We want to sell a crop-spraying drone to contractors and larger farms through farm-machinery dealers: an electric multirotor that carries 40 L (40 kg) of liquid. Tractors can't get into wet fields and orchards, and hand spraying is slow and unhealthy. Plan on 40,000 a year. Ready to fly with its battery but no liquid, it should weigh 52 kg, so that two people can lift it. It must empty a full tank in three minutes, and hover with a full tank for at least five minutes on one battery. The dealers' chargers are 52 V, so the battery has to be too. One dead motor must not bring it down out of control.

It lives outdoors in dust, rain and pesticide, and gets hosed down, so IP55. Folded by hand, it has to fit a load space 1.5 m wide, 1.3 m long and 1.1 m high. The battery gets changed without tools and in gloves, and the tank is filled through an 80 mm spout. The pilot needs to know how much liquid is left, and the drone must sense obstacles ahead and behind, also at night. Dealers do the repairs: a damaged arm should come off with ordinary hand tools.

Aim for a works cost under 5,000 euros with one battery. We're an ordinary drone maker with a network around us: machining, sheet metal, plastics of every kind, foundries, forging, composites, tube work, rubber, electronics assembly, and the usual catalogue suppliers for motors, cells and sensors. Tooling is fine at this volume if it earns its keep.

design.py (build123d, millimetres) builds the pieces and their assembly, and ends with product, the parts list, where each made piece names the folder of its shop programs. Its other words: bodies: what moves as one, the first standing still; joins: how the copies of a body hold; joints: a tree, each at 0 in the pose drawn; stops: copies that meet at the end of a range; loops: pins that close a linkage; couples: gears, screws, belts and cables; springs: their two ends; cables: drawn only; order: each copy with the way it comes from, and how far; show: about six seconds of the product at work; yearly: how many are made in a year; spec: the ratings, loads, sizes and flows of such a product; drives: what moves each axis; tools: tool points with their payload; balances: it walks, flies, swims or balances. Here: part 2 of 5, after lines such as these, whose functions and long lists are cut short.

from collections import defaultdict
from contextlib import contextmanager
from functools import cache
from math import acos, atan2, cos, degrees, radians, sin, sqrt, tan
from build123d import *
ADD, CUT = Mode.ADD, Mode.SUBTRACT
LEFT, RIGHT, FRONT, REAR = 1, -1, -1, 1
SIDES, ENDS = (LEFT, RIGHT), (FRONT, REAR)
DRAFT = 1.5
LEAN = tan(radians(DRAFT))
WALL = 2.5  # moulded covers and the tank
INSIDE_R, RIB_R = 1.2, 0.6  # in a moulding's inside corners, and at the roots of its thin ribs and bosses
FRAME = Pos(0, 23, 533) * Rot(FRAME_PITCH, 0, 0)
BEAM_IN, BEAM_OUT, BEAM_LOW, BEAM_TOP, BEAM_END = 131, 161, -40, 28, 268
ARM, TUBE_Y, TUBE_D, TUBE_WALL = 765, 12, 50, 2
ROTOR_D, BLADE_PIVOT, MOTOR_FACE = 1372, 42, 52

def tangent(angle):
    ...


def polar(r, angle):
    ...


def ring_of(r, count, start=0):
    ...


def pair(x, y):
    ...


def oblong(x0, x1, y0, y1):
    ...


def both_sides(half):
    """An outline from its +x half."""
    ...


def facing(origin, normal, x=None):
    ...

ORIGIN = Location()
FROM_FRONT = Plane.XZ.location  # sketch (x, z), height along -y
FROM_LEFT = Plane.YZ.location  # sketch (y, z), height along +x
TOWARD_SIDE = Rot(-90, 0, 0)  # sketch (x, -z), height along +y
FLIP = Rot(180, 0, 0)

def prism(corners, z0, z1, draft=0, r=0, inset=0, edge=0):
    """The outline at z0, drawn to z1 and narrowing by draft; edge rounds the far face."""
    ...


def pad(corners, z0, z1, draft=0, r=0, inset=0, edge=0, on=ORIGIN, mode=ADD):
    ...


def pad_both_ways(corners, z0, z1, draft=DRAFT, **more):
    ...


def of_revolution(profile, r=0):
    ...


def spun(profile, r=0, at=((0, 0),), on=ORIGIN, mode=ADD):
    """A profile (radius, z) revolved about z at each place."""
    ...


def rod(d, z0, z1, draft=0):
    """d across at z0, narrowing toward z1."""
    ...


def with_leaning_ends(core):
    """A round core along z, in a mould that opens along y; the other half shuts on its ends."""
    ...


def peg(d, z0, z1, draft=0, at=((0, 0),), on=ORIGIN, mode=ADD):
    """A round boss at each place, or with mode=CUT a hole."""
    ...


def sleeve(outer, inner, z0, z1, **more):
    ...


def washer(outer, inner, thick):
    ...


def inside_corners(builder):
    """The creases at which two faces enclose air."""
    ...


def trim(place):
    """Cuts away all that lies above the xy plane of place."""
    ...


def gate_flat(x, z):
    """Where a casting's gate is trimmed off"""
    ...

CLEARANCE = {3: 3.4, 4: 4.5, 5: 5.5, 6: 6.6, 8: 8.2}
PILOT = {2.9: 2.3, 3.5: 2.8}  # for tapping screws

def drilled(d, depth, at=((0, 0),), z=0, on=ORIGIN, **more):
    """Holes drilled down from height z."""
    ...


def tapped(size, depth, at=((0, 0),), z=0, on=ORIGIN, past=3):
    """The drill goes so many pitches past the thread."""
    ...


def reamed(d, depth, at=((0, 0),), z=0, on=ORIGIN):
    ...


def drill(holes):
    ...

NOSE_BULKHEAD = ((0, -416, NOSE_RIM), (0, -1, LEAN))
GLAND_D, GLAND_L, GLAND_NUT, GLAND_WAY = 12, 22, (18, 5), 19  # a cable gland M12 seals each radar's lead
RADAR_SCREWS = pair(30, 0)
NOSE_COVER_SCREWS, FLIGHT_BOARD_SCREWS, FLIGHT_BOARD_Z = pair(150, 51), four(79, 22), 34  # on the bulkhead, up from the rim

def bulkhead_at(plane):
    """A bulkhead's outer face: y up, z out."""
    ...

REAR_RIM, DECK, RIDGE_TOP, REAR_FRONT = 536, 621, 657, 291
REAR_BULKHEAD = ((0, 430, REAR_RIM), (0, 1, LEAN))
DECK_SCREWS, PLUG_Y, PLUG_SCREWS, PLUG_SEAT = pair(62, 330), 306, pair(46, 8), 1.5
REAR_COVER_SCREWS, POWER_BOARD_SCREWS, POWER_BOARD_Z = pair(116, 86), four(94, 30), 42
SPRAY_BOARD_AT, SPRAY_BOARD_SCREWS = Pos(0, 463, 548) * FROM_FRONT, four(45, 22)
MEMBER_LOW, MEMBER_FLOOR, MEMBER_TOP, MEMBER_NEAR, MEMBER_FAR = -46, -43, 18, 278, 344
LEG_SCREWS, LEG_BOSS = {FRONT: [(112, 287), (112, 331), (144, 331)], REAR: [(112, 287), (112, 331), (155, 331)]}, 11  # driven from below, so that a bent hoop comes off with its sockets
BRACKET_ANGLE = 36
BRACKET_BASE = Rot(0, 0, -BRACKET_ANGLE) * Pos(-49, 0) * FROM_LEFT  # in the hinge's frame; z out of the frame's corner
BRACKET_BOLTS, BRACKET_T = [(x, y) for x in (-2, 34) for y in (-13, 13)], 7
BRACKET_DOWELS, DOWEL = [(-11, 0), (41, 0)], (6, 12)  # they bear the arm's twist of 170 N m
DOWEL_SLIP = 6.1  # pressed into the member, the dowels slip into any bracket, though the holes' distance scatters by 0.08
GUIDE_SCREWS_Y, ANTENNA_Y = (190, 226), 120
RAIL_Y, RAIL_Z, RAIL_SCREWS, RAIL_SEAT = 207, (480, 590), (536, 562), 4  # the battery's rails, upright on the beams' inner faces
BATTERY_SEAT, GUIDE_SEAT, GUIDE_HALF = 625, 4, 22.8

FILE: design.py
def make_battery_guide():
    with BuildPart() as guide:
        base, top = oblong(-GUIDE_HALF, GUIDE_HALF, 178, 238), FRAME.inverse() * Pos(0, 0, BATTERY_SEAT - 1)
        pad(base, BEAM_TOP, BEAM_TOP + 45, 2, r=5)
        trim(top)
        add(prism(base, BEAM_TOP, BEAM_TOP + 45, 2, 5, WALL).split(Plane(top).offset(-WALL), Keep.BOTTOM), mode=CUT)
        fillet(inside_corners(guide), INSIDE_R)
        wells = [(0, y) for y in GUIDE_SCREWS_Y]
        spun([(0, BEAM_TOP), (6.2, BEAM_TOP), (7, BEAM_TOP + 45), (0, BEAM_TOP + 45)], at=wells)
        trim(top)
        fillet(inside_corners(guide), RIB_R)
        for side in SIDES:  # the pads on which the battery's ears lie
            pad(oblong(side * 9, side * 19, BATTERY_Y - 36, BATTERY_Y + 2), -0.5, 1, 20, r=2, on=top)
        peg(8, BEAM_TOP + GUIDE_SEAT, BEAM_TOP + 45, -1, at=wells, mode=CUT)
        peg(CLEARANCE[4], BEAM_TOP, BEAM_TOP + 5, at=wells, mode=CUT)
    return guide.part


# Landing gear. A hoop is drawn flat: x toward the tail, y up its leaning plane

LEG_D, LEG_WALL, LEG_BEND, FOOT_X, HOOP_LEAN, ARCH = 25, 2, 60, 230, 9.5, 90
FOOT_Y, LEG_RAKE, ARCH_SLOPE, TEE_HEIGHT = {FRONT: -268, REAR: 418}, {FRONT: 11, REAR: 19}, {FRONT: 25, REAR: 30}, {FRONT: 236, REAR: 199}
SOCKET_D, SOCKET_L, SOCKET_FLOOR, SOCKET_BOLT, FLANGE_T = 33, 75, 15, 52, 7
BAR_D, BAR_WALL, BAR_GAP = 20, 1.5, 15


def hoop_at(side):
    return facing((side * FOOT_X, 0, LEG_D / 2), (side * cos(radians(HOOP_LEAN)), 0, sin(radians(HOOP_LEAN))), (0, 1, 0)) * (ORIGIN if side == LEFT else FLIP)


def leg_line(end):
    """Where a leg leaves its foot's bend, and its direction upward, in the hoop's plane."""
    across, up = polar(LEG_BEND, LEG_RAKE[end])
    return Vector(FOOT_Y[end] + end * across, LEG_BEND + up), Vector(-end * up, across).normalized()


def leg_at(end, side, run):
    """A frame so far up a leg: z down the leg, x square to the hoop."""
    (start, up), hoop = leg_line(end), Plane(hoop_at(side))
    return facing(hoop.from_local_coords(start + up * run), hoop.origin - hoop.from_local_coords(up), hoop.z_dir)


def leg_length(end):
    """Up the leg to the member's underside."""
    low, high = ((FRAME.inverse() * leg_at(end, LEFT, run)).position.Z for run in (0, 1))
    return (MEMBER_LOW - low) / (high - low)


def hoop_corners():
    halves = []
    for end in ENDS:
        (start, up), slope = leg_line(end), ARCH_SLOPE[end]
        foot = start - up * (LEG_BEND * tangent((90 + LEG_RAKE[end] + slope) / 2))
        halves.append([start + up * (leg_length(end) - SOCKET_FLOOR), foot, Vector(foot.X - end * (ARCH - foot.Y) / tangent(slope), ARCH)])
    return halves[0] + halves[1][::-1]


def make_landing_hoop():
    corners = hoop_corners()
    with BuildPart() as hoop:
        with BuildLine() as path:
            FilletPolyline(corners, radius=LEG_BEND)
        with BuildSketch(Plane(corners[0], z_dir=corners[1] - corners[0])):
            Circle(LEG_D / 2)
            Circle(LEG_D / 2 - LEG_WALL, mode=CUT)
        sweep(path=path.wire())
        bolts = [top + (below - top).normalized() * (SOCKET_BOLT - SOCKET_FLOOR) for top, below in (corners[:2], corners[:-3:-1])]
        peg(CLEARANCE[4], -LEG_D, LEG_D, at=[(p.X, p.Y) for p in bolts], mode=CUT)
    return hoop.part


def socket_at(end, side):
    return leg_at(end, side, leg_length(end))


def socket_flange(end, side):
    """The member's underside, seen from the socket."""
    return socket_at(end, side).inverse() * FRAME * Pos(0, 0, MEMBER_LOW)


SOCKET_CROSS = Pos(0, 0, SOCKET_BOLT) * FROM_LEFT


def socket_holes(end, side):
    screws = drilled(CLEARANCE[5], FLANGE_T + 1, [(side * x, end * y) for x, y in LEG_SCREWS[end]], on=socket_flange(end, side))
    return drilled(LEG_D + 0.25, SOCKET_L - SOCKET_FLOOR, z=SOCKET_L) + drilled(CLEARANCE[4], SOCKET_D + 2, z=SOCKET_D / 2, on=SOCKET_CROSS) + screws


def leg_socket(end, side, raw):
    flange = socket_flange(end, side)
    leg_x = abs(flange.inverse().position.X)
    corners = [tuple((flange * Pos(side * x, end * y)).position)[:2] for x, y in oblong(102, leg_x + 21, 262, 338)]
    with BuildPart() as socket:
        block = prism(corners, -30, 40, DRAFT, r=8, inset=-0.8)
        add(block.split(Plane(flange).offset(-FLANGE_T), Keep.TOP))
        cone = of_revolution([(0, -25), (56, -25), (15, SOCKET_L - 6), (0, SOCKET_L - 6)]) & prism(corners, -30, SOCKET_L, DRAFT, r=8, inset=1)
        add(prism(oblong(-3.2, 3.2, -60, 60), -25, SOCKET_L, 1) & cone)  # gussets fore and aft
        peg(SOCKET_D + 2.4, -12, SOCKET_L, 1)
        peg(LEG_D - 1.2, SOCKET_L, SOCKET_FLOOR, 1, mode=CUT)
        peg(LEG_D, -12, SOCKET_FLOOR - 4, 3, mode=CUT)
        peg(17, SOCKET_FLOOR, SOCKET_FLOOR - 4, 2, mode=CUT)
        trim(flange)
        gate_flat(socket.part.bounding_box().min.X + 3, 0)
        if not raw:
            drill(socket_holes(end, side))
    return socket.part


def make_front_left_socket(raw=False):
    return leg_socket(FRONT, LEFT, raw)


def make_front_right_socket(raw=False):
    return leg_socket(FRONT, RIGHT, raw)


def make_rear_left_socket(raw=False):
    return leg_socket(REAR, LEFT, raw)


def make_rear_right_socket(raw=False):
    return leg_socket(REAR, RIGHT, raw)


TEE_SKEW, TEE_SCREWS, TEE_PIN, TEE_SEAT, TEE_GAP = 9.15, [(24, 17.5), (18, -17.5)], 38, 6, 0.5
ALONG_LEG = Rot(0, 0, -TEE_SKEW) * TOWARD_SIDE


def tee_at(end, side):
    """Where crossbar and leg meet: x along the bar, y up the leg."""
    start, up = leg_line(end)
    leg = Plane(leg_at(end, side, (TEE_HEIGHT[end] - start.Y) / up.Y))
    return facing(leg.origin, Vector(-side, 0, 0).cross(-leg.z_dir), (-side, 0, 0))


def tee_bores():
    return [ALONG_LEG * with_leaning_ends(rod(LEG_D + 0.1, -31, 31)), FROM_LEFT * with_leaning_ends(rod(BAR_D, 0, 51))]


def tee_half(way):
    """way = 1: the half with the screw heads; -1: the half that takes their threads."""
    with BuildPart() as tee:
        spun([(0, -29), (15.5, -28), (15.5, 28), (0, 29)], on=ALONG_LEG)
        spun([(0, 0), (13, 0), (13, 48), (0, 49)], on=FROM_LEFT)
        pad([(0, -25), (20, -24), (42, -9), (42, 9), (27, 24), (6, 25)], 0, way * 3.5, 3, r=3)
        peg(8.5, 0, TEE_SEAT if way > 0 else -11, 1, at=TEE_SCREWS)
        add(tee_bores(), mode=CUT)
        peg(3.8 if way > 0 else PILOT[3.5] + 0.1, 0, 12 * way, 0.6, at=TEE_SCREWS, mode=CUT)
        if way > 0:
            peg(8.5, 10.2, 13.5, 1, at=[(TEE_PIN, 0)])
            peg(3.8, 8, 14, at=[(TEE_PIN, 0)], mode=CUT)
        trim(facing((0, 0, way * TEE_GAP), (0, 0, -way)))
    return tee.part


def make_tee_cap():
    return tee_half(1)


def make_tee_back():
    return tee_half(-1)


def bar_half(end):
    return tee_at(end, LEFT).position.X - BAR_GAP


def crossbar_at(end):
    return tee_at(end, LEFT) * Pos(bar_half(end) + BAR_GAP, 0)


def crossbar_holes(end):
    x = bar_half(end) + BAR_GAP - TEE_PIN
    return drilled(PILOT[3.5], 3, [(-x, 0)], BAR_D / 2) + drilled(PILOT[3.5], 3, [(x, 0)], BAR_D / 2, FLIP)


def crossbar(end):
    with BuildPart() as bar:
        sleeve(BAR_D, BAR_D - 2 * BAR_WALL, -bar_half(end), bar_half(end), on=FROM_LEFT)
        drill(crossbar_holes(end))
    return bar.part


def make_front_crossbar():
    return crossbar(FRONT)


def make_rear_crossbar():
    return crossbar(REAR)


RADAR_DROP, RADAR_X, HANGER_T, HANGER_L = 66, 85, 3, 16
HANGER_PINCH, HANGER_GRIP = facing((4.52, 17.5, HANGER_L / 2), (1, 0, 0)), 10.94
HANGER_HOLES = drilled(CLEARANCE[4], 13, on=HANGER_PINCH) + drilled(BAR_D, HANGER_L + 1, z=HANGER_L)
HANGER_SCREWS = [(0, x - RADAR_DROP) for x, _ in RADAR_SCREWS]


def make_radar_hanger(raw=False):
    with BuildPart() as hanger:
        plate = [(12, -7), (12, -RADAR_DROP - 39, 8), (-12, -RADAR_DROP - 39, 8), (-12, -7)]
        pad(plate, 0, 7, DRAFT)
        pad(plate, 7, HANGER_T, DRAFT, inset=2.4, mode=CUT)
        peg(GLAND_WAY + 7, 0, 9, DRAFT, at=[(0, -RADAR_DROP)])
        peg(28, 0, HANGER_L, 1)
        pad(oblong(-6.5, 4.6, 9, 23), 0, HANGER_L, 0.6, r=1.5)
        peg(BAR_D - 1.2, 0, HANGER_L, -0.7, mode=CUT)
        pad(oblong(-0.6, 0.9, 8, 25), 0, HANGER_L, -0.7, mode=CUT)
        peg(3.8, 0, HANGER_T, at=HANGER_SCREWS, mode=CUT)
        peg(GLAND_WAY, 0, 9, -DRAFT, at=[(0, -RADAR_DROP)], mode=CUT)
        if not raw:
            drill(HANGER_HOLES)
    return hanger.part


# Battery: sealed, and changed as a whole. Its head reaches back over the plug, where a rocker hooks under the keeper

BATTERY_Y, BATTERY_LOW, BATTERY_TOP, BATTERY_BOX = 235, 410, 716, oblong(-110, 110, -53, 53)
BATTERY_JOINT = BATTERY_SEAT + 3  # where the lid is welded on
HEAD_BACK, ROCKER_Y, ROCKER_Z, ROCKER_EAR = 87, 93, 668, (10.9, 14.3)
BATTERY_HEAD = both_sides([(112, -55), (112, -36), (146, -30), (146, 8), (112, 14), (112, 54), (73, 54), (72, HEAD_BACK)])
CELL_COUNT, CELL_T, CELL_W, CELL_H, HANDLE_SCREWS = 14, 5.8, 202, 243, pair(70, 0)
CASE_DRAFT, CASE_WALL, TAB_ROOM, MANAGER, BATTERY_VENT = 0.7, 3, 12, (190, 70, 34), (-40, 30)
CELL_FLOOR, MANAGER_Y = BATTERY_LOW + CASE_WALL, -12
MANAGER_END = BATTERY_Y + MANAGER_Y + MANAGER[1] / 2
SINK_Z, SINK_WINDOW, SINK_FLANGE, SINK_T, FIN_TIP, RAIL_W, RAIL_PLAY = 520, (37, 86), (42, 93), 1.8, 118, 10.6, 0.25  # half sizes
SOCKET_SLOT = oblong(-39, 39, PLUG_Y - BATTERY_Y - 6, PLUG_Y - BATTERY_Y + 6)


def case_inside(half, z):
    """How far a wall's inner face is from the middle at that height."""
    return half - CASE_WALL - (BATTERY_JOINT - z) * tangent(CASE_DRAFT)


def sink_at(side):
    """On the inside of an end wall: y up, z out."""
    return facing((side * case_inside(BATTERY_BOX[1][0], SINK_Z), 0, SINK_Z), (side, 0, -tangent(CASE_DRAFT)), (0, side, 0))


def sink_windows():
    x, y = SINK_WINDOW
    return [sink_at(side) * prism(oblong(-x, x, -y, y), 0, 70, -3, r=3) for side in SIDES]


def make_battery_case():
    with BuildPart() as case:
        pad(BATTERY_HEAD, BATTERY_JOINT, BATTERY_SEAT, 2, r=4)
        pad(BATTERY_BOX, BATTERY_SEAT + 1, BATTERY_LOW, CASE_DRAFT, r=8, edge=5)
        fillet(inside_corners(case), 0.8)  # the head overhangs by 1 at the least
        pad(BATTERY_BOX, BATTERY_JOINT, CELL_FLOOR, CASE_DRAFT, r=8, inset=CASE_WALL, edge=1, mode=CUT)
        add(prism(BATTERY_HEAD, BATTERY_JOINT, BATTERY_JOINT + 2, 2, 5, WALL + 0.2) - prism(BATTERY_HEAD, BATTERY_JOINT, BATTERY_JOINT + 2, -2, 5, WALL + 1.4))  # locates the lid
        pad(SOCKET_SLOT, BATTERY_SEAT, BATTERY_JOINT, r=2, mode=CUT)
        add(sink_windows(), mode=CUT)
    return case.part


def make_heat_sink():
    """It takes the heat from the cells' edges; the two outer fins at each side run on the frame's rail."""
    (x, y), (half, high), groove = SINK_FLANGE, SINK_WINDOW, BATTERY_Y - RAIL_Y
    with BuildPart() as sink:
        pad(oblong(-x, x, -y, y), 0, -SINK_T, 3, r=3)
        for side in SIDES:
            for way in (1, -1):
                face = side * (groove + way * (RAIL_W / 2 + RAIL_PLAY - 0.2))
                pad(oblong(face, face + side * way * 2.3, 3 - high, high - 3), 0, 15, 1)
        for k in range(-2, 3):
            pad(oblong(8 * k - 1, 8 * k + 1, 0.2 - high, high - 0.2), 0, 15, DRAFT)
        trim(sink_at(LEFT).inverse() * facing((FIN_TIP, 0, 0), (1, 0, 0)))
    return sink.part


def make_tab_holder():
    """It keeps room under the manager for the tabs, which are welded in series through its windows."""
    with BuildPart() as holder:
        plan = oblong(-95, 95, -40.5, 40.5)
        pad(plan, 0, TAB_ROOM, 2, r=4, edge=3)
        pad(plan, 0, TAB_ROOM - 2, 2, r=4, inset=2, edge=1, mode=CUT)
        for side in SIDES:
            pad(oblong(side * 15, side * 80, -33, 33), TAB_ROOM - 2, TAB_ROOM, -3, r=3, mode=CUT)
    return holder.part


def make_battery_rail():
    with BuildPart() as rail:
        (low, high), half, shoulder = RAIL_Z, RAIL_W / 2, BEAM_IN - FIN_TIP - RAIL_PLAY
        lead_in, wells = facing((0, high - 8, shoulder), (0, 0.5, 1)), [(0, z) for z in RAIL_SCREWS]
        pad(oblong(-9, 9, low, high), 0, shoulder, 1, r=2)
        trim(lead_in)
        pad(both_sides([(half + 0.1, low + 2), (half + 0.1, high - 20), (1.8, high - 8)]), shoulder - 1, shoulder + 6.5, 1)
        hollow = prism(oblong(-6.4, 6.4, low + 3, high - WALL), 0, shoulder - WALL, 1).split(Plane(lead_in).offset(-WALL), Keep.BOTTOM)
        hollow += prism(both_sides([(2.8, low + 5), (2.8, high - 20), (1, high - 13)]), shoulder - WALL - 1, shoulder + 4, 1)
        add(hollow.cut(*(prism(oblong(-8, 8, z - 5.8, z + 5.8), shoulder + 5, -1, 1) for z in RAIL_SCREWS)), mode=CUT)
        peg(7.6, RAIL_SEAT, shoulder + 7, -1, at=wells, mode=CUT)
        peg(CLEARANCE[4], 0, RAIL_SEAT, at=wells, mode=CUT)
    return rail.part


ROCKER = Pos(0, ROCKER_Y, ROCKER_Z) * FROM_LEFT
LID_HOLES = drilled(6.1, 2 * ROCKER_EAR[1] + 1, z=ROCKER_EAR[1], on=ROCKER)


def make_battery_lid(raw=False):
    with BuildPart() as lid:
        pad(BATTERY_HEAD, BATTERY_JOINT, BATTERY_TOP, 1, r=5, edge=3)
        for side in SIDES:
            pad(oblong(side * ROCKER_EAR[0], side * ROCKER_EAR[1], HEAD_BACK - 2, ROCKER_Y + 7), BATTERY_JOINT, ROCKER_Z + 7, 0.55)
        fillet(inside_corners(lid), INSIDE_R)
        pad(BATTERY_HEAD, BATTERY_JOINT, BATTERY_TOP - WALL, 1, r=5, inset=WALL, edge=0.9, mode=CUT)
        rib = FROM_FRONT * prism(both_sides([(0.68, -9.5), (0.85, 0, RIB_R), (2, 0), (2, 1)]), -60, 60) & prism(oblong(-3, 3, -52, 51), 1, -10, 1)
        add([Pos(x + beside, 0, BATTERY_TOP - WALL) * rib for x, _ in HANDLE_SCREWS for beside in (-7, 7)])  # ribs carry the handle's pull to the walls
        peg(3.8, BATTERY_TOP - 3, BATTERY_TOP, at=HANDLE_SCREWS, mode=CUT)
        peg(16.2, BATTERY_TOP - 3, BATTERY_TOP, at=[(0, 72)], mode=CUT)
        peg(12.2, BATTERY_TOP - 3, BATTERY_TOP, at=[BATTERY_VENT], mode=CUT)
        if not raw:
            drill(LID_HOLES)
    return lid.part


ROCKER_HOOK, ROCKER_TRAVEL = -35.8, 7.2
ROCKER_SPRING = Pos(6.05, 17) * Rot(0, -90, 0)


def make_battery_latch():
    """x toward the tail, y up: the hook below the pivot, the thumb's pad above it, and a heel at each end of its swing."""
    with BuildPart() as latch:
        seat = ROCKER_SPRING.position.X
        pad_both_ways([(1.5, ROCKER_HOOK), (-1.5, ROCKER_HOOK), (-1.5, ROCKER_HOOK - 1), (2.5, -42), (5.5, -42, 1.5), (5.5, 0), (9.6, 9), (9.6, 34), (12, 42, 1), (8.5, 43, 1), (seat, 32), (-3.3, 31),
                       (-3.3, 28.5), (seat, 28), (seat, 9), (1.5, 2), (1.5, -12), (-6.3, -12.5), (-6.3, -15), (1.5, -15.5)], 0, 6.3, 1)
        for way in (1, -1):
            peg(11.6, 0, way * 10.5, 1)
            peg(6.1, 0, way * 11, -0.55, mode=CUT)
        peg(SPRING_PEG, -1, 8, 2, on=ROCKER_SPRING)
    return latch.part


HANDLE_HOLES = drilled(PILOT[3.5], 11, HANDLE_SCREWS, on=FLIP)


def make_battery_handle(raw=False):
    """A gloved hand has 106 x 40 under the bar."""
    with BuildPart() as handle:
        pad_both_ways(both_sides([(53, 40, 10), (58, 0), (84, 0), (68, 53, 14)]), 0, 10, 0.7, on=FROM_FRONT)
        hollow = both_sides([(55.2, 42.5, 11), (60.2, 2.5), (67.5, 2.5), (67.5, 13), (72.5, 13), (72.5, 2.5), (80.6, 2.5), (66.2, 50.5, 11)])  # round the screws' posts
        pad_both_ways(hollow, 10, 1, 0.6, r=1.5, edge=INSIDE_R, on=FROM_FRONT, mode=CUT)
        if not raw:
            drill(HANDLE_HOLES)
    return handle.part


# Arm fold and its toggle latch, in the hinge's frame

FORK_CAST, FORK_PLATE, FORK_END, CHEEK_IN, CHEEK_OUT, SPACER_T = 24, 32.5, 44, 16, 23, 1
# The widths that stack on the pins are milled: the root's lands, the inside of the fork down to so far over its base, and its bosses
ROOT_LAND, FORK_OUT, FORK_FACED, HINGE_PLAY, FACING = 23.5, 33.2, 28, 0.3, 0.5
FORK_IN, LAND_D, HINGE_BOSS, LEVER_BOSS, MILL_R = ROOT_LAND + SPACER_T + HINGE_PLAY / 2, 26, 21, 16, 1.5
HINGE_PIN_D, LATCH_PIN_D, PIN_PLAY = 10, 6, 0.05
LEVER_PIVOT, LINK_EYE, LEVER_THROW = (38, 56), (53, 57.5), 87  # shut, the link lies 1.5 past dead centre, and its load presses the lever on its stop
CATCH_PIVOT = (LEVER_PIVOT[0] + LEVER_THROW, LEVER_PIVOT[1])
LINK_L = sqrt((CATCH_PIVOT[0] - LINK_EYE[0]) ** 2 + (CATCH_PIVOT[1] - LINK_EYE[1]) ** 2)
LUG_HALF, TUBE_START, SOCKET_END, CABLE_WAY = 2.9, 50, 100, 30
LEVER_WEB, LEVER_STOP, SENSOR_SEAT, SENSOR = 8, (92, 97), 41.3, (14, 8, 6)  # the sensor sees the shut lever
TUBE_PIN, TUBE_PIN_X = (6, 8), 80  # two pins clock the bonded tube, and hold it if the bond fails
FORK = [(-56, 15), (-12, -17, 12), (39, -17, 7), (FORK_END, 0), (FORK_END, 44), (48, 51, 5), (47, 66, 8), (28, 66, 8), (18, 50, 8), (-4, 62, 4), (-15, 70)]
BRACKET_HOLES = reamed(HINGE_PIN_D, 70, z=FORK_OUT) + reamed(LATCH_PIN_D, 70, [LEVER_PIVOT], FORK_OUT) + drilled(CLEARANCE[6], 8, BRACKET_BOLTS, on=BRACKET_BASE * FLIP)
BRACKET_HOLES += reamed(DOWEL_SLIP, 8, BRACKET_DOWELS, on=BRACKET_BASE * FLIP)


def fork_gap():
    """The room between the fork's plates, opening away from the base."""
    half = FORK_CAST - 42 * tangent(0.5)
    return BRACKET_BASE * prism(oblong(-70, 110, -half, half), BRACKET_T, 170, -0.5)


def make_hinge_bracket(raw=False):
    with BuildPart() as bracket:
        floor, boss = FORK_PLATE - 1.5, FORK_OUT + FACING * raw
        pad_both_ways(FORK, 0, FORK_PLATE, inset=-FORK_CAST * LEAN)
        trim(BRACKET_BASE * FLIP)
        add(fork_gap(), mode=CUT)
        pad_both_ways([(-36, 11), (-10, -11), (35, -11), (38, 2), (38, 32), (-22, 32)], FORK_PLATE, floor, 10, r=4, mode=CUT)
        for turn in (90, 180 - BRACKET_ANGLE):  # ribs from the pin's boss
            pad_both_ways(oblong(8, 27, -1.6, 1.6), floor - 0.5, FORK_PLATE - 0.2, 10, on=Rot(0, 0, turn))
        for way in (1, -1):
            peg(HINGE_BOSS, way * (floor - 0.5), way * boss, 10)
            peg(LEVER_BOSS, way * (FORK_PLATE - 0.5), way * boss, 10, at=[LEVER_PIVOT])
            swell = Pos(36, 33, way * (FORK_OUT + FACING - 18)) * Rot(0, -way * DRAFT, 0) * FROM_LEFT * rod(36, -70, 10)  # over the cables' way
            add(swell & prism(oblong(-27, 41, 18, 48), way * (floor - 0.5), way * (FORK_OUT + 1), 30))
            for spot, d in (((0, 0), HINGE_PIN_D), (LEVER_PIVOT, LATCH_PIN_D)):  # cored leads for the drills
                peg(d - 1.4, way * boss, way * (FORK_IN + 2), 3, at=[spot], mode=CUT)
        if not raw:
            pad(oblong(-70, 110, -FORK_IN, FORK_IN), 170, FORK_FACED, edge=MILL_R, on=BRACKET_BASE, mode=CUT)
            drill(BRACKET_HOLES)
    return bracket.part


ALONG_TUBE = Pos(0, TUBE_Y) * FROM_LEFT
TUBE_PIN_SEATS = [Pos(TUBE_PIN_X, TUBE_Y) * turn * Pos(0, 0, 30) for turn in (TOWARD_SIDE, FROM_FRONT)]
ROOT_HOLES = reamed(HINGE_PIN_D, 50, z=ROOT_LAND) + reamed(LATCH_PIN_D, 10, [LINK_EYE], LUG_HALF) + [hole for seat in TUBE_PIN_SEATS for hole in reamed(TUBE_PIN[0], 7, on=seat)]


def cheek_gap():
    return ALONG_TUBE * prism(oblong(-70, 70, -CHEEK_IN, CHEEK_IN), FORK_END - 1, -70, -1)


def tube_seat():
    return ALONG_TUBE * rod(TUBE_D + 0.1, TUBE_START, SOCKET_END, -0.5)


def cable_way():
    return ALONG_TUBE * rod(CABLE_WAY, TUBE_START, FORK_END - 2, -2)

def make_arm_root(raw=False):
    with BuildPart() as root:
        pad_both_ways([(-14, -14, 13), (FORK_END + 2, -17), (FORK_END + 2, 41), (30, 41, 8), (-14, 11, 13)], 0, CHEEK_OUT)
        for way in (1, -1):
            peg(LAND_D + 0.4, way * (CHEEK_OUT - 0.5), way * (ROOT_LAND + FACING * raw), 10)
        add(cheek_gap(), mode=CUT)
        pad_both_ways(oblong(FORK_END - FORK_CAST * LEAN, TUBE_START + 1, TUBE_Y - 31, TUBE_Y + 31), 0, 31)
        spun([(0, TUBE_START), (30, TUBE_START), (29.5, SOCKET_END), (0, SOCKET_END)], on=ALONG_TUBE)
        pad_both_ways([(46, 38), (46, LINK_EYE[1] + 6.2, 6), (60, LINK_EYE[1] + 6.2, 6), (68, 38)], 0, LUG_HALF, 3)
        pad_both_ways(oblong(*LEVER_STOP, 33, LEVER_PIVOT[1] - LEVER_WEB), 0, 15.5, inset=-11.1 * LEAN)
        pad_both_ways(oblong(72, LEVER_STOP[0] + 1, 32, SENSOR_SEAT + 0.3), 0, 18)
        for turn in (38, -38):  # crossed ribs behind the flange
            pad_both_ways(oblong(-19, 19, -1.7, 1.7), 19, 31, on=Pos(TUBE_START + 13, TUBE_Y) * Rot(0, 0, turn))
        add([tube_seat(), cable_way()], mode=CUT)
        if not raw:
            drill(ROOT_HOLES)
    return root.part


SPACER, BLADE_WASHER = (LAND_D, HINGE_PIN_D + 0.3, SPACER_T), (28, 12.3, 0.5)


def make_hinge_spacer():
    return washer(*SPACER)


HINGE_PIN_L, HINGE_PIN_HEAD, HINGE_PIN_FLATS, HINGE_PIN_KEY = 2 * FORK_OUT + HINGE_PLAY, (18.2, 4), 16, (5, 3)
HINGE_PIN_HOLES = tapped(6, 13, z=HINGE_PIN_L, on=FLIP)


def pin_profile(d, length, head):
    r = (d - PIN_PLAY) / 2
    return [(0, -length), (r - 0.5, -length), (r, 0.5 - length), (r, 0), (head[0] / 2, 0), (head[0] / 2, head[1] - 0.6), (head[0] / 2 - 0.6, head[1]), (0, head[1])]


def make_hinge_pin():
    with BuildPart() as pin:
        spun(pin_profile(HINGE_PIN_D, HINGE_PIN_L, HINGE_PIN_HEAD))
        pad(ring_of(HINGE_PIN_FLATS / sqrt(3), 6), -HINGE_PIN_L, HINGE_PIN_HEAD[1], mode=Mode.INTERSECT)
        pad(ring_of(HINGE_PIN_KEY[0] / sqrt(3), 6), HINGE_PIN_HEAD[1] - HINGE_PIN_KEY[1], HINGE_PIN_HEAD[1], mode=CUT)
        drill(HINGE_PIN_HOLES)
    return pin.part


LEVER_HEEL, LEVER_HALF, LINK_HALF, LATCH_PIN_HEAD, CLIP_GROOVE, PIN_TAIL = 24.2, 14.3, 6, (10, 2), (5, 0.75), 2.8  # groove for DIN 6799 5
PIN_GRIP = {"lever": 2 * FORK_OUT + 0.4, "catch": 2 * LEVER_HALF + 0.8, "link": 2 * LINK_HALF + 0.3}  # the lever's width is left as cast


def latch_pin(grip):
    with BuildPart() as pin:
        spun(pin_profile(LATCH_PIN_D, grip + PIN_TAIL, LATCH_PIN_HEAD))
        sleeve(LATCH_PIN_D + 1, CLIP_GROOVE[0], -grip - CLIP_GROOVE[1], -grip, mode=CUT)
    return pin.part


def make_lever_pin():
    return latch_pin(PIN_GRIP["lever"])


def make_catch_pin():
    return latch_pin(PIN_GRIP["catch"])


def make_link_pin():
    return latch_pin(PIN_GRIP["link"])


SPRING_X, SPRING_SEAT, SPRING_PEG = 13, -5, 5
LEVER_HOLES = reamed(LATCH_PIN_D, 51, z=LEVER_HEEL - 0.1, on=FROM_FRONT) + reamed(LATCH_PIN_D, 33, [(LEVER_THROW, 0)], LEVER_HALF, FROM_FRONT)


def lever_plan(x0, x1, less):
    half = [(x0, LEVER_HEEL - less), (10, LEVER_HEEL - less, 12), (52, LEVER_HALF + 0.2 - less, 30), (x1, LEVER_HALF + 0.2 - less)]
    return half + [(x, -y, *r) for x, y, *r in reversed(half)]


FINGER_BACK, FINGER_FACE = [(108, LEVER_WEB + 3), (114, 20, 8), (136, 22, 20), (143, 25.5)], [(110, LEVER_WEB), (116, 16.8, 6), (137, 18.6, 22), (144, 22.2)]


def lever_hollows():
    """The channel, the notch at its heel, and the room under the finger."""
    return [prism(lever_plan(-12, 116, 3.4), -8, LEVER_WEB, 3), prism(oblong(-11, 2, 4.3 - LEVER_HEEL, LEVER_HEEL - 4.3), LEVER_WEB, LEVER_WEB + 4, 3),
            FROM_FRONT * prism([(96, -9), *FINGER_FACE, (150, FINGER_FACE[-1][1]), (153, -9)], -60, 60)]


def make_latch_lever(raw=False):
    """x along the lever from its pivot, z away from the arm."""
    with BuildPart() as lever:
        pad(lever_plan(-8, 112, 0), -8, LEVER_WEB + 3, DRAFT)
        finger = FROM_FRONT * prism([(106, 5), (106, LEVER_WEB + 2), *FINGER_BACK, FINGER_FACE[-1], (144, 5)], -9, 9)
        add(finger & prism(oblong(100, 150, -8.3, 8.3), 5, 30, DRAFT))
        pad([(-9, 3), (-1, 12), (-9, 12)], -30, 30, on=FROM_FRONT, mode=CUT)
        add(lever_hollows(), mode=CUT)
        for way in (1, -1):  # they bear the pin close to the link
            pad(oblong(LEVER_THROW - 5.6, LEVER_THROW + 5.6, way * (LINK_HALF + 0.2), way * 13), LEVER_WEB + 1, -5.5, 2, r=1.5)
        peg(SPRING_PEG, LEVER_WEB + 1, LEVER_WEB - 2, 5, at=[(LEVER_THROW + SPRING_X, 0)])
        if not raw:
            drill(LEVER_HOLES)
    return lever.part


# The link is a turnbuckle of two clevises, DIN 71752 G6: it is set until the lever presses the arm on its stop with about 1 kN, and locked
SHORT_CLEVIS, LONG_CLEVIS, CLEVIS_THREAD, STUD_L, STUD_START, STUD_HEXAGON, THIN_NUT = 12, 24, 12, 32, 14, (11.5, 16.5), 3


def make_clevis(slot):
    """z along its pin, x toward its thread."""
    with BuildPart() as clevis:
        pad([(-7, -LINK_HALF, 5.9), (slot + 3, -LINK_HALF), (slot + 3, LINK_HALF), (-7, LINK_HALF, 5.9)], -LINK_HALF, LINK_HALF)
        peg(10, slot, slot + CLEVIS_THREAD, on=FROM_LEFT)
        pad(oblong(-8, slot, -7, 7), -3.05, 3.05, mode=CUT)
        peg(6, slot, slot + CLEVIS_THREAD, on=FROM_LEFT, mode=CUT)
        peg(LATCH_PIN_D, -7, 7, mode=CUT)
    return clevis.part


def make_link_stud():
    with BuildPart() as stud:
        spun([(0, 0), (2.4, 0), (3, 0.6), (3, STUD_L - 0.6), (2.4, STUD_L), (0, STUD_L)])
        pad(ring_of(8 / sqrt(3), 6), *STUD_HEXAGON)
    return stud.part


HOOK_X, HOOK_Y, HOOK_TOE, HOOK_LOW, HEEL_X = 4, -11, 1.2, -16, -12  # the heel rests on the lever's web, so that the hook meets its keeper by its ramp
CATCH_HOLES = reamed(LATCH_PIN_D, 10, z=LUG_HALF)


def make_latch_catch(raw=False):
    with BuildPart() as catch:
        hook = [(HOOK_X, -6.5), (HOOK_X, HOOK_Y), (HOOK_TOE, HOOK_Y), (HOOK_TOE, HOOK_Y - 0.6), (HOOK_X + 0.8, HOOK_LOW), (8.5, HOOK_LOW, 1.5), (10, -9, 2)]
        tail = [(23, -9, 8), (31, -2.2, 5), (43, -2, 8), (47.5, 0.6, 1), (46, 3.2, 1), (42.4, 1.2, 5), (29.6, 1.2, 8), (22, SPRING_SEAT, 4), (9, SPRING_SEAT)]
        heel = [(6.5, 6.5, 5), (HEEL_X + 3, 6.5), (HEEL_X + 2, LEVER_WEB), (HEEL_X - 1, LEVER_WEB), (HEEL_X - 1, 3, 2), (-5, -6.5, 6)]
        pad_both_ways([*hook, *tail, *heel], 0, LUG_HALF, DRAFT)
        peg(SPRING_PEG, -1, 2, 5, on=Pos(SPRING_X, SPRING_SEAT) * TOWARD_SIDE)
        if not raw:
            drill(CATCH_HOLES)
    return catch.part


SPRING_D, SPRING_WIRE, SPRING_FREE, SPRING_L = 7, 0.8, 17.5, LEVER_WEB - SPRING_SEAT  # 11 N as fitted


def make_catch_spring():
    return washer(SPRING_D, SPRING_D - 2 * SPRING_WIRE, SPRING_L)


KEEPER_END, KEEPER_LIP, COLLAR_END = CATCH_PIVOT[0] + HOOK_X - 0.3, CATCH_PIVOT[1] - TUBE_Y + HOOK_Y + 0.8, 186


def hook_way():
    """The groove along the collar, and the pocket under the keeper's lip."""
    section = oblong(CATCH_PIVOT[1] - TUBE_Y + HOOK_LOW - 0.4, KEEPER_LIP, -4.2, 4.2)
    return prism(section, KEEPER_END, KEEPER_END - 9.5, DRAFT) + prism(section, KEEPER_END, COLLAR_END + 1, -0.55)


def make_latch_collar():
    """z along the tube, x toward the latch; its tongue stops on the arm's root."""
    with BuildPart() as collar:
        r = TUBE_D / 2 + 0.05
        spun([(r, KEEPER_END), (29.3, KEEPER_END), (28.7, COLLAR_END, 1.5), (r + 0.55, COLLAR_END)])
        pad(oblong(24, 29, -7, 7), KEEPER_END, SOCKET_END, 0.6)
        pad(oblong(24, KEEPER_LIP + 2.6, -7.5, 7.5), KEEPER_END, KEEPER_END - 12, DRAFT)
        peg(2 * r, KEEPER_END, SOCKET_END, -0.6, mode=CUT)
        add(hook_way(), mode=CUT)
    return collar.part


# Motor pod, in the pod's frame. Two like halves meet at their nose lugs and clamp the tube (M5 at 2 N m); each keys it with a peg, and centres a motor on a spigot

TUBE_STOP, SADDLE_END, SADDLE_W, SADDLE_H, DRUM_D, MOUNT_GAP, MOUNT_WALL, MOUNT_FLOOR = -118, -202, 37, 29, 100, 0.5, 2.2, 4
CLAMP_X, CLAMP_Y, NOSE_LUG, LUG_T = (-128, -186), 31, (71, 7), 6
MOTOR_SCREWS, MOTOR_CABLE, MOTOR_PORT, STALK_D = ring_of(37, 4, 45), (-38.5, 0), 14, 18
ESC_SCREWS, GUARD_SCREW = [(-44.5, -8), (-198, 8)], (-40, 21)
TUBE_KEY, TUBE_KEY_D, SPIGOT = -157, 8, (46.8, 42, 1.5)
WINDOW_H, LINTEL_T = 17.5, 5  # round the window to the controller the walls are thicker, for all the lift passes there
WINDOW = [(-94, 0), (-81, WINDOW_H, 12), (-53, WINDOW_H, 6), (-52, 0)]


def mount_holes():
    holes = drilled(CLEARANCE[5], SADDLE_H + 1, [(x, CLAMP_Y) for x in CLAMP_X], SADDLE_H) + tapped(5, 13, [(x, CLAMP_Y) for x in CLAMP_X], -MOUNT_GAP, FLIP)
    holes += drilled(CLEARANCE[5], LUG_T + 1, [NOSE_LUG], LUG_T) + tapped(5, LUG_T + 1.5, [NOSE_LUG], on=FLIP) + drilled(CLEARANCE[5], 5, MOTOR_SCREWS, MOTOR_FACE)
    for side, (x, z) in zip(SIDES, ESC_SCREWS):
        for spot in ((x, abs(z)), GUARD_SCREW):
            holes += tapped(3, 7, on=facing((spot[0], side * SADDLE_W, spot[1]), (0, side, 0)))
    return holes + reamed(STALK_D, 17, z=MOTOR_FACE)


def mount_arches():
    """The tube's seat, the window to the controllers, and the arches through which a key reaches the motor's screws."""
    arch = FROM_FRONT * prism([(-22, 0), (-19, 38, 12), (27, 38, 12), (30, 0)], -DRUM_D, DRUM_D)
    return [FROM_LEFT * rod(TUBE_D, SADDLE_END - TUBE_D, TUBE_STOP), arch, FROM_FRONT * prism(WINDOW, -DRUM_D, DRUM_D)]


def make_motor_mount(raw=False):
    with BuildPart() as mount:
        peg(DRUM_D, MOUNT_GAP, MOTOR_FACE, 1)
        pad(oblong(SADDLE_END, -20, -SADDLE_W, SADDLE_W), MOUNT_GAP, SADDLE_H, 0.8, r=2)
        pad(oblong(45, NOSE_LUG[0] + 6, -13, 13), MOUNT_GAP, LUG_T, 0.7, r=4)
        peg(SPIGOT[0], MOTOR_FACE, MOTOR_FACE + SPIGOT[2])
        peg(SPIGOT[1], MOTOR_FACE + SPIGOT[2], MOTOR_FACE, 3, mode=CUT)
        peg(DRUM_D - 2 * MOUNT_WALL, 0, MOTOR_FACE - MOUNT_FLOOR, 1.3, mode=CUT)
        pad(oblong(SADDLE_END + 1, -22, -SADDLE_W, SADDLE_W), 0, SADDLE_H - MOUNT_WALL, 1.8, r=5, inset=MOUNT_WALL, mode=CUT)
        for x in CLAMP_X:  # cradles and their screw bosses
            pad(oblong(x - 2, x + 2, 1 - SADDLE_W, SADDLE_W - 1), SADDLE_H - 1, MOUNT_GAP, 1.5)
            peg(10.4, SADDLE_H - 1, MOUNT_GAP, 1, at=[(x, CLAMP_Y), (x, -CLAMP_Y)])
            for side in SIDES:  # they run into the wall
                pad(oblong(x - 4.8, x + 4.8, side * CLAMP_Y, side * (SADDLE_W - 1)), SADDLE_H - 1, MOUNT_GAP, 1)
        for side in SIDES:
            pad(oblong(CLAMP_X[0], ESC_SCREWS[0][0], side * (SADDLE_W - LINTEL_T - 0.6), side * (SADDLE_W - 1)), SADDLE_H - 1, MOUNT_GAP, 1.5)
        for x0, x1 in ((SADDLE_END + 1, ESC_SCREWS[1][0] + 3.8), (ESC_SCREWS[0][0] - 3.8, GUARD_SCREW[0] + 3.4)):
            for side in SIDES:
                pad(oblong(x0, x1, side * 27.5, side * (SADDLE_W - 1)), SADDLE_H - 1, MOUNT_GAP, 1.5, r=1.5)
        for side in SIDES:  # where a pad stands into the drum, it runs up to the floor
            rib = prism(oblong(GUARD_SCREW[0] - 1, GUARD_SCREW[0] + 3.5, side * 27.4, side * 33), SADDLE_H - 2, MOTOR_FACE - 1, -1, r=1.5)
            add(rib & rod(DRUM_D - 2, 0, MOTOR_FACE, 1))
        add(mount_arches(), mode=CUT)
        peg(TUBE_KEY_D - 0.05, SADDLE_H - 1, TUBE_D / 2 - TUBE_WALL, 2, at=[(TUBE_KEY, 0)])
        peg(STALK_D + 7, MOTOR_FACE - 1, MOTOR_FACE - 14, 2)
        peg(STALK_D - 1.4, MOTOR_FACE - 14, MOTOR_FACE, 2, mode=CUT)
        peg(MOTOR_PORT, MOTOR_FACE - MOUNT_FLOOR, MOTOR_FACE, 3, at=[MOTOR_CABLE], mode=CUT)
        peg(20, MOTOR_FACE - MOUNT_FLOOR, MOTOR_FACE, 3, at=[polar(35, turn) for turn in (-90, 0, 90)], mode=CUT)
        if not raw:
            drill(mount_holes())
    return mount.part


GUARD = [(-72, -61, 62, 60.5), (-33, -76, 88, 75), (33, -76, 88, 75), (72, -61, 62, 60.5)]  # z, back, nose, half width
GUARD_BACK, GUARD_SEAT, GUARD_SPACER = -71, 43, (6, 3.2, 5)


def guard_hollows():
    """Round the motors, over the mounts' saddles, and over the controller's end and ear."""
    r = DRUM_D / 2 + 0.6
    return [of_revolution([(0, -106), (58.5, -106), (56.5, -62), (r, -56), (r, 56), (56.5, 62), (58.5, 106), (0, 106)]),
            TOWARD_SIDE * prism(oblong(-110, -10, -SADDLE_H - 3.3, SADDLE_H + 3.3), 0, SADDLE_W, 3),
            TOWARD_SIDE * prism(oblong(-110, ESC_X[1] + 1.2, -ESC_HALF - 1.2, ESC_HALF + 1.2), SADDLE_W - 1, SADDLE_W + ESC_H + 0.4, 3),
            TOWARD_SIDE * prism(oblong(-60, ESC_SCREWS[0][0] + 6.4, -14, 14), SADDLE_W - 1, SADDLE_W + ESC_EAR + 4, 2)]


def make_pod_guard():
    with BuildPart() as guard:
        sections = [Wire([Edge.make_three_point_arc((back, 0, z), (2, half, z), (nose, 0, z)), Edge.make_line((nose, 0, z), (back, 0, z))]) for z, back, nose, half in GUARD]
        add(Solid.make_loft(sections, ruled=True))
        fillet([e for e in guard.edges() if e.center().Y > 1 and abs(abs(e.center().Z) - GUARD[2][0]) < 0.1], 14)
        pad(oblong(GUARD_BACK - 4, -28, -43, 43), 0, 63, 3, r=10, edge=5, on=TOWARD_SIDE)  # cheek beside the controller
        trim(facing((GUARD_BACK, 0, 0), (-1, 0.02, 0)))
        add(guard_hollows(), mode=CUT)
        pad(oblong(40, NOSE_LUG[0] + 7.5, -13, 13), 0, 14, 3, on=TOWARD_SIDE, mode=CUT)
        screws = [(GUARD_SCREW[0], way * GUARD_SCREW[1]) for way in (1, -1)]
        peg(9.4, GUARD_SEAT, 70, -2, at=screws, on=TOWARD_SIDE, mode=CUT)
        peg(GUARD_SPACER[0] + 0.1, SADDLE_W, GUARD_SEAT, -1, at=screws, on=TOWARD_SIDE, mode=CUT)
    return guard.part


# Speed controller: x along the arm, z away from the mount

ESC_X, ESC_HALF, ESC_H, FIN_H, FIN_PITCH, FIN_COUNT = (-204, -50), 29, 20, 4, 5.6, 14  # its end runs on under the pod's guard
ESC_WALL, BOARD_T, PAD_T, ESC_SEAT, ESC_EAR = 2.2, 1.6, 2, 14, 4
ESC_FLOOR = ESC_H - ESC_WALL
ESC_BOARD_X, ESC_BOARD, ESC_BOARD_SCREWS = -124, (138, 50), [(-64, 20), (64, -20)]
ESC_BUS, ESC_PHASES = (-70.5, 7.5), (-60.5, 10)  # its heavy sockets: x, and the place across; the plus pole lies at the lower y
# Its light sockets, one for each lead: place, room in the potting, and where the lead passes the mount's window
ESC_SOCKETS = {"signal": ((-70.5, 20.6), (11, 3.5), (-76, 14.4)), "link": ((-70.5, 14), (11, 4), (-70.5, 14)),
               "atomizer": ((-69.5, -20.6), (14, 5), (-72, -14)), "valve": ((-59.5, -20.6), (4.5, 3.5), (-65.5, -14.4))}
ESC_PLUG_H, ESC_CAN_X, ESC_CAN_PITCH = 10, (27, 40.5), 11.4  # two rows of four cans, from the board's middle
THERMAL_PAD, THERMAL_PAD_X = (56, 40, PAD_T), ESC_BOARD_X - 5
ESC_HOLES = tapped(3, 5.3, [(ESC_BOARD_X + x, -y) for x, y in ESC_BOARD_SCREWS], PAD_T - ESC_FLOOR, FLIP) + drilled(6, 3.2, on=facing((ESC_X[0], 0, 9), (-1, 0, 0)))
LENS_FACE = facing((ESC_X[0] + 11.5 * LEAN, 0, 11.5), (-1, 0, LEAN), (0, 1, 0))


def controller_room(top):
    return prism(oblong(*ESC_X, -ESC_HALF, ESC_HALF), 0, ESC_FLOOR, 2.5, r=3, inset=ESC_WALL).split(Plane.XY.offset(top), Keep.TOP)


def controller_bosses():
    x, y = ESC_SOCKETS["valve"][0]
    ledge = prism(oblong(x - 7, x + 3, 2.4 - y, ESC_HALF - 1.5), ESC_FLOOR + 1, ESC_FLOOR - PAD_T, 3, r=1)  # backs the board's free corner when a plug is pushed in
    post = Pos(*ESC_SCREWS[1]) * prism([(-5.2, -4.5), (4.5, -4.5, 4.4), (4.5, 4.5, 4.4), (-5.2, 4.5)], ESC_FLOOR + 1, 0, 2)  # it runs into the end wall
    return [ledge, post, *(Pos(ESC_BOARD_X + x, y) * rod(7, ESC_FLOOR + 1, ESC_FLOOR - PAD_T, 3) for x, y in ESC_BOARD_SCREWS)]


def make_controller_housing(raw=False):
    with BuildPart() as housing:
        (x, y), far = ESC_SCREWS[0], ESC_SCREWS[1:]
        pad(oblong(*ESC_X, -ESC_HALF, ESC_HALF), 0, ESC_H, DRAFT, r=3)
        pad(oblong(ESC_X[1] - 2, x + 5, y - 5, y + 5), 0, ESC_EAR, 3, r=1.5)
        for x0, x1 in ((ESC_X[0] + ESC_H * LEAN, -181), (-97, -84)):  # bands at both ends of the fins
            pad(oblong(x0, x1, 0.5 - ESC_HALF, ESC_HALF - 0.5), ESC_H, ESC_H + FIN_H, 4, r=2)
        for k in range(FIN_COUNT):
            x = -175.5 + k * FIN_PITCH
            pad(oblong(x - 1.1, x + 1.1, 1 - ESC_HALF, ESC_HALF - 1), ESC_H, ESC_H + FIN_H, 5)
        add(controller_room(-1), mode=CUT)
        for x0, x1 in ((ESC_X[0] + 12, -183.5), (-94.5, -86.5)):  # the bands are cored
            pad(oblong(x0, x1, -15, 15), ESC_FLOOR, ESC_FLOOR + FIN_H, 6, r=2, mode=CUT)
        add(controller_bosses())
        peg(6.2, ESC_SEAT, ESC_H + FIN_H, -2, at=far, mode=CUT)
        peg(CLEARANCE[3], 0, ESC_SEAT, -1.5, at=ESC_SCREWS, mode=CUT)
        if not raw:
            drill(ESC_HOLES)
    return housing.part


def circuit_board(size, screws, thick=BOARD_T):
    with BuildPart() as board:
        pad(oblong(-size[0] / 2, size[0] / 2, -size[1] / 2, size[1] / 2), 0, thick)
        peg(3.2, 0, thick, at=screws, mode=CUT)
    return board.part


FLIGHT_BOARD, POWER_BOARD, SPRAY_BOARD, POWER_BOARD_T = (168, 54), (200, 72), (100, 54), 3.6


def make_controller_board():
    return circuit_board(ESC_BOARD, [(x, -y) for x, y in ESC_BOARD_SCREWS])


def make_flight_board():
    return circuit_board(FLIGHT_BOARD, FLIGHT_BOARD_SCREWS)


def make_power_board():
    with BuildPart() as board:
        add(circuit_board(POWER_BOARD, POWER_BOARD_SCREWS, POWER_BOARD_T))
        with BuildSketch():
            with Locations(pair(*POWER_TERMINALS["battery"])):
                SlotOverall(*TERMINAL_SLOT[::-1], rotation=90)
        extrude(amount=POWER_BOARD_T, mode=CUT)
    return board.part


def make_spray_board():
    return circuit_board(SPRAY_BOARD, SPRAY_BOARD_SCREWS)


# Where the leads meet the boards, on the left side: across and up from a board's middle
POWER_TERMINALS = {"battery": (17, 4), "rear arm": (45, -16), "front arm": (68, 6), "trunk": (53, 26), "data": (39, 26), "sensor": (74, -11), "radar": (62, -28), "spray": (14, -28)}
FLIGHT_TERMINALS = {"trunk": (42, 2), "sensor": (44, -17), "front cell": (32, -17), "rear cell": (20, -17), "GNSS": (26, -1), "radar": (12, -1), "video": (10, -17), "lamp": (60, 2)}
SPRAY_TERMINALS = {"pump": (30, -18), "supply": (10, -18)}
POLES = {"plus": 1, "minus": -1}  # of each pair of poles on the power board, plus lies toward the board's +x, which is the drone's right
ARM_POLES, ARM_ROWS, ARM_SIGNAL, LAMP_SOCKETS = 12, 10, 14, 5  # between an arm's poles and its two controllers' sockets, up to its signal socket, and from the middle of two lamps' sockets
POWER_CANS, BAROMETER = [(side * x, 9.5) for side in SIDES for x in (39, 50.5)], (0, -12)
SPRAY_CANS = {side: (side * SPRAY_TERMINALS["pump"][0], 2) for side in SIDES}
BOARD_GAP, POT_BACK, POT_FRONT, FLAT_PARTS = 3, 2.5, 4.5, 2.7  # the potting between a board's flat parts isn't drawn
SOCKET_ROOM, RADAR_SOCKET_ROOM, POWER_SOCKET_ROOM, SIGNAL_ROOM, MOTOR_TRUNK_ROOM, SMA_ROOM, CAN_ROOM = (9, 12), (10.5, 13.5), (14, 3.5), (11, 3.5), (6, 12), (8, 8), (13, 11)
POWER_FACE, FLIGHT_FACE = bulkhead_at(REAR_BULKHEAD) * Pos(0, POWER_BOARD_Z, BOARD_GAP), bulkhead_at(NOSE_BULKHEAD) * Pos(0, FLIGHT_BOARD_Z, BOARD_GAP)

# Two coated copper bars run over the rear member, from the plug to terminals in the power board. Both ends are bolted on the bench, and then potted
BUS_X, BUS_W, BUS_T, BUS_BEND, BUS_END, PLUG_UNDER = POWER_TERMINALS["battery"][0], 25, 3, 3, 7.5, 5
BUS_BOLTS, PLUG_BOSS, PLUG_BOLT_Y = pair(5, 0), oblong(-33, 33, -6, 8), 1
PLUG_BOLTS = [(side * BUS_X + x, PLUG_BOLT_Y) for side in SIDES for x, _ in BUS_BOLTS]
TERMINAL, TERMINAL_SLOT, TERMINAL_BOLTS, POT_COVER = (16, 30, 12), (8.5, 19.5), [(0, 7.5), (0, -7.5)], 3


def bus_bar_at(side):
    return Pos(side * BUS_X, PLUG_Y + PLUG_BOLT_Y, DECK - PLUG_UNDER - BUS_T)


def terminal_at(side):
    """On the power board's back; its block stands toward -z."""
    return POWER_FACE * Pos(-side * BUS_X, POWER_TERMINALS["battery"][1])


BUS_SEAT = bus_bar_at(LEFT).inverse() * terminal_at(LEFT) * Pos(0, 0, -TERMINAL[2])  # where a bar's leg lies on its terminal
BUS_DROP = (BUS_T - BUS_SEAT.position.Z) / cos(radians(DRAFT))  # from the bend's outer corner to there
BUS_RUN = (BUS_SEAT * Pos(0, BUS_DROP)).position.Y


def make_bus_bar():
    with BuildPart() as bar:
        toe, heel = ((BUS_SEAT * Pos(0, -TERMINAL[1] / 2, z)).position for z in (-BUS_T, 0))
        knee = BUS_RUN - BUS_T * tangent(45 - DRAFT / 2)
        pad([(-BUS_END, 0), (knee, 0, BUS_BEND), (toe.Y, toe.Z), (heel.Y, heel.Z), (BUS_RUN, BUS_T, BUS_BEND + BUS_T), (-BUS_END, BUS_T)], -BUS_W / 2, BUS_W / 2, on=FROM_LEFT)
        peg(CLEARANCE[5], 0, BUS_T, at=BUS_BOLTS, mode=CUT)
        peg(CLEARANCE[5], 0, -BUS_T, at=TERMINAL_BOLTS, on=BUS_SEAT, mode=CUT)
    return bar.part


def potting_openings(rooms, z0, z1):
    """Where sockets and cans stand out of it: each outline, with its places."""
    for (length, width), middles in rooms:
        for spot in middles:
            pad(oblong(-length / 2, length / 2, -width / 2, width / 2), z0, z1, on=Pos(*spot), mode=CUT)


def board_potting(size, screws, front=(), back=(), thick=BOARD_T):
    """Cast round a board and over its flat parts."""
    with BuildPart() as potting:
        edge = oblong(-size[0] / 2, size[0] / 2, -size[1] / 2, size[1] / 2)
        pad(edge, -POT_BACK, thick + POT_FRONT, r=1, inset=-1.5)
        pad(edge, 0, thick + FLAT_PARTS, mode=CUT)
        peg(7.4, -POT_BACK, thick + POT_FRONT, at=screws, mode=CUT)
        potting_openings(front, thick, thick + POT_FRONT)
        potting_openings(back, -POT_BACK, 0)
    return potting.part


def make_flight_potting():  # a membrane lies over the barometer
    at = {name: pair(*spot) for name, spot in FLIGHT_TERMINALS.items()}
    front = [((9, 2 * LAMP_SOCKETS + 8), at.pop("lamp")), ((5, 5), [BAROMETER])]
    (trunk, motor_trunk), (radar, inertial) = at.pop("trunk"), at.pop("radar")
    back = [(SMA_ROOM, at.pop("GNSS")), (MOTOR_TRUNK_ROOM, [motor_trunk]), (POWER_SOCKET_ROOM[::-1], [trunk, at.pop("video")[1]]), (RADAR_SOCKET_ROOM, [radar]), (SIGNAL_ROOM[::-1], [inertial]),
            *((SOCKET_ROOM, middles) for middles in at.values())]
    return board_potting(FLIGHT_BOARD, FLIGHT_BOARD_SCREWS, front, back)


def make_power_potting():
    at = {name: pair(*spot) for name, spot in POWER_TERMINALS.items()}
    arms, (wide, long, high), y = at["rear arm"] + at["front arm"], TERMINAL, at["battery"][0][1]
    back = [((2 * ARM_POLES - 1, 2 * ARM_ROWS), arms), (SIGNAL_ROOM, [(x, y + ARM_SIGNAL) for x, y in arms]), (SOCKET_ROOM, [at["data"][0], *at["sensor"]]), (RADAR_SOCKET_ROOM, at["radar"][1:]),
            (MOTOR_TRUNK_ROOM, at["trunk"][:1]), (POWER_SOCKET_ROOM[::-1], at["trunk"][1:]), (POWER_SOCKET_ROOM, at["spray"][:1]), (CAN_ROOM[::-1], POWER_CANS)]
    with BuildPart() as potting:
        add(board_potting(POWER_BOARD, POWER_BOARD_SCREWS, back=back, thick=POWER_BOARD_T))
        half, reach, heads = BUS_X + BUS_W / 2 + POT_COVER, long / 2 + 2 * POT_COVER, -high - BUS_T
        pad(oblong(-half, half, y - reach, y + reach), -POT_BACK, heads - CAP_HEADS[5][1] - POT_COVER, r=3)  # over the battery's terminals
        for spot in at["battery"]:
            pad(oblong(-wide / 2, wide / 2, -long / 2, long / 2), 0, -high, on=Pos(*spot), mode=CUT)
            pad(oblong(-BUS_W / 2, BUS_W / 2, -long / 2, reach), -high, heads, on=Pos(*spot), mode=CUT)
            peg(CAP_HEADS[5][0], heads, heads - CAP_HEADS[5][1], at=TERMINAL_BOLTS, on=Pos(*spot), mode=CUT)
    return potting.part


def make_plug_potting():
    """Under the deck, over the bars' bolts"""
    with BuildPart() as potting:
        heads = -PLUG_UNDER - BUS_T
        pad(oblong(-36, 36, -10, 13), -WALL, heads - CAP_HEADS[5][1] - POT_COVER, r=3)
        pad(PLUG_BOSS, 0, -PLUG_UNDER, r=2, mode=CUT)
        for x, _ in pair(BUS_X, 0):
            pad(oblong(x - BUS_W / 2, x + BUS_W / 2, PLUG_BOLT_Y - BUS_END, 14), -PLUG_UNDER, heads, mode=CUT)
        peg(CAP_HEADS[5][0], heads, heads - CAP_HEADS[5][1], at=PLUG_BOLTS, mode=CUT)
        peg(3, 0, -20, mode=CUT)  # round the data lead
    return potting.part


def make_spray_potting():
    meter, supply = pair(*SPRAY_TERMINALS["supply"])
    return board_potting(SPRAY_BOARD, SPRAY_BOARD_SCREWS, [(SOCKET_ROOM, [meter]), (POWER_SOCKET_ROOM, [supply, *pair(*SPRAY_TERMINALS["pump"])]), ((10.5, 9), SPRAY_CANS.values())])


def make_controller_potting():
    with BuildPart() as potting:
        x, y, back = ESC_BOARD[0] / 2, ESC_BOARD[1] / 2, ESC_FLOOR - PAD_T
        face = back - BOARD_T
        add(controller_room(face - POT_FRONT))
        add(controller_bosses(), mode=CUT)
        pad(oblong(ESC_BOARD_X - x, ESC_BOARD_X + x, -y, y), face - FLAT_PARTS, back, mode=CUT)
        add(Pos(THERMAL_PAD_X, 0, back) * make_block(*THERMAL_PAD), mode=CUT)
        peg(6, 0, back, at=[(ESC_BOARD_X + x, y) for x, y in ESC_BOARD_SCREWS], mode=CUT)
        cans = [(ESC_BOARD_X + x, (k - 1.5) * ESC_CAN_PITCH) for x in ESC_CAN_X for k in range(4)]
        rooms = [(CAN_ROOM, cans), ((10.4, 22.4), [(ESC_BUS[0], 0)]), ((7.8, 27.8), [(ESC_PHASES[0], 0)]), ((18, 6.4), [(ESC_X[0] + 12, 0)])]
        potting_openings(rooms + [(room, [(x, -y)]) for (x, y), room, _ in ESC_SOCKETS.values()], 0, face)
    return potting.part


def make_arm_lens():
    with BuildPart() as lens:
        face = oblong(-26, 26, -10, 10)
        pad(face, 0, 8, 8, r=4, edge=2)
        pad(face, 0, 6, 8, r=4, inset=2, edge=1, mode=CUT)
    return lens.part


# Air enters under the can, passes the stator's slots and leaves between the bell's vanes

SHAFT_D, SHAFT_BORE, BEARING_D, BEARING_W, BEARINGS_Z = 25, 21, 47, 12, (4, 38)  # bearings 6005
BEARING_SEAT = BEARING_D - 0.02
HUB_D, HUB_TOP, STATOR_D, STATOR_Z, STATOR_H, BASE_T = 54, 50, 100, 19, 33, 5
CAN_D, CAN_LOW, CAN_TOP, CAN_SEAT, RIM_D, BELL_TOP = 109, 16, 57, 105, 130, 66
BLADE_T, CLAMP_LOW, CLAMP_TOP, BLADE_BUSH = 10.8, 80, 88, (12, 8.2, 13)
PRESS, CAN_PRESS, CAN_SPIGOT = 0.05, 0.09, 4.5  # both fits go together with retaining compound
BLADE_PIVOTS, CLAMP_SCREWS, VANES = pair(BLADE_PIVOT, 0), [(0, 21), (0, -21)], 24
BLADE_Z = BELL_TOP + 1 + BLADE_WASHER[2] + BLADE_T / 2
BASE_HOLES = tapped(5, 9.3, MOTOR_SCREWS, on=FLIP)
BASE_WAIST, BELL_RIM = 21, BELL_TOP - 4
STOCK = 0.6  # left on cast faces for the lathe


def base_bore():
    r, low, high = BEARING_SEAT / 2, BEARINGS_Z[0] + BEARING_W, BEARINGS_Z[1]
    return [(r + 0.5, 0), (r, 0.5), (r, low), (BASE_WAIST, low), (BASE_WAIST, high), (r, high), (r, HUB_TOP - 0.5), (r + 0.5, HUB_TOP)]


def make_motor_base(raw=False):
    with BuildPart() as base:
        peg(DRUM_D, 0, BASE_T, DRAFT)
        gate_flat(DRUM_D / 2 - 0.5, 0)
        peg(HUB_D + 5, BASE_T, STATOR_Z, DRAFT)
        peg(11, BASE_T, 14.4, 3, at=MOTOR_SCREWS)
        peg(MOTOR_PORT, 0, BASE_T, -3, at=[MOTOR_CABLE], mode=CUT)
        for spot in ring_of(38, 4)[:2] + ring_of(38, 4)[3:]:  # lightening holes
            peg(15, 0, BASE_T, -3, at=[spot], mode=CUT)
        if raw:
            r, low, high = BEARING_D / 2 - STOCK, BEARINGS_Z[0] + BEARING_W - STOCK, BEARINGS_Z[1] + STOCK
            peg(HUB_D + 2.2, STATOR_Z, HUB_TOP, 1)
            peg(3.6, 0, 10, 2, at=MOTOR_SCREWS, mode=CUT)
            spun([(0, 0), (r + 0.2, 0), (r - 0.3, low), (20, low), (20.7, high), (r - 0.3, high), (r + 0.1, HUB_TOP), (0, HUB_TOP)], mode=CUT)
        else:
            spun([(0, STATOR_Z), (HUB_D / 2, STATOR_Z), (HUB_D / 2, HUB_TOP - 0.5), (HUB_D / 2 - 0.5, HUB_TOP), (0, HUB_TOP)])
            spun([(0, 0), *base_bore(), (0, HUB_TOP)], mode=CUT)
            drill(BASE_HOLES)
    return base.part
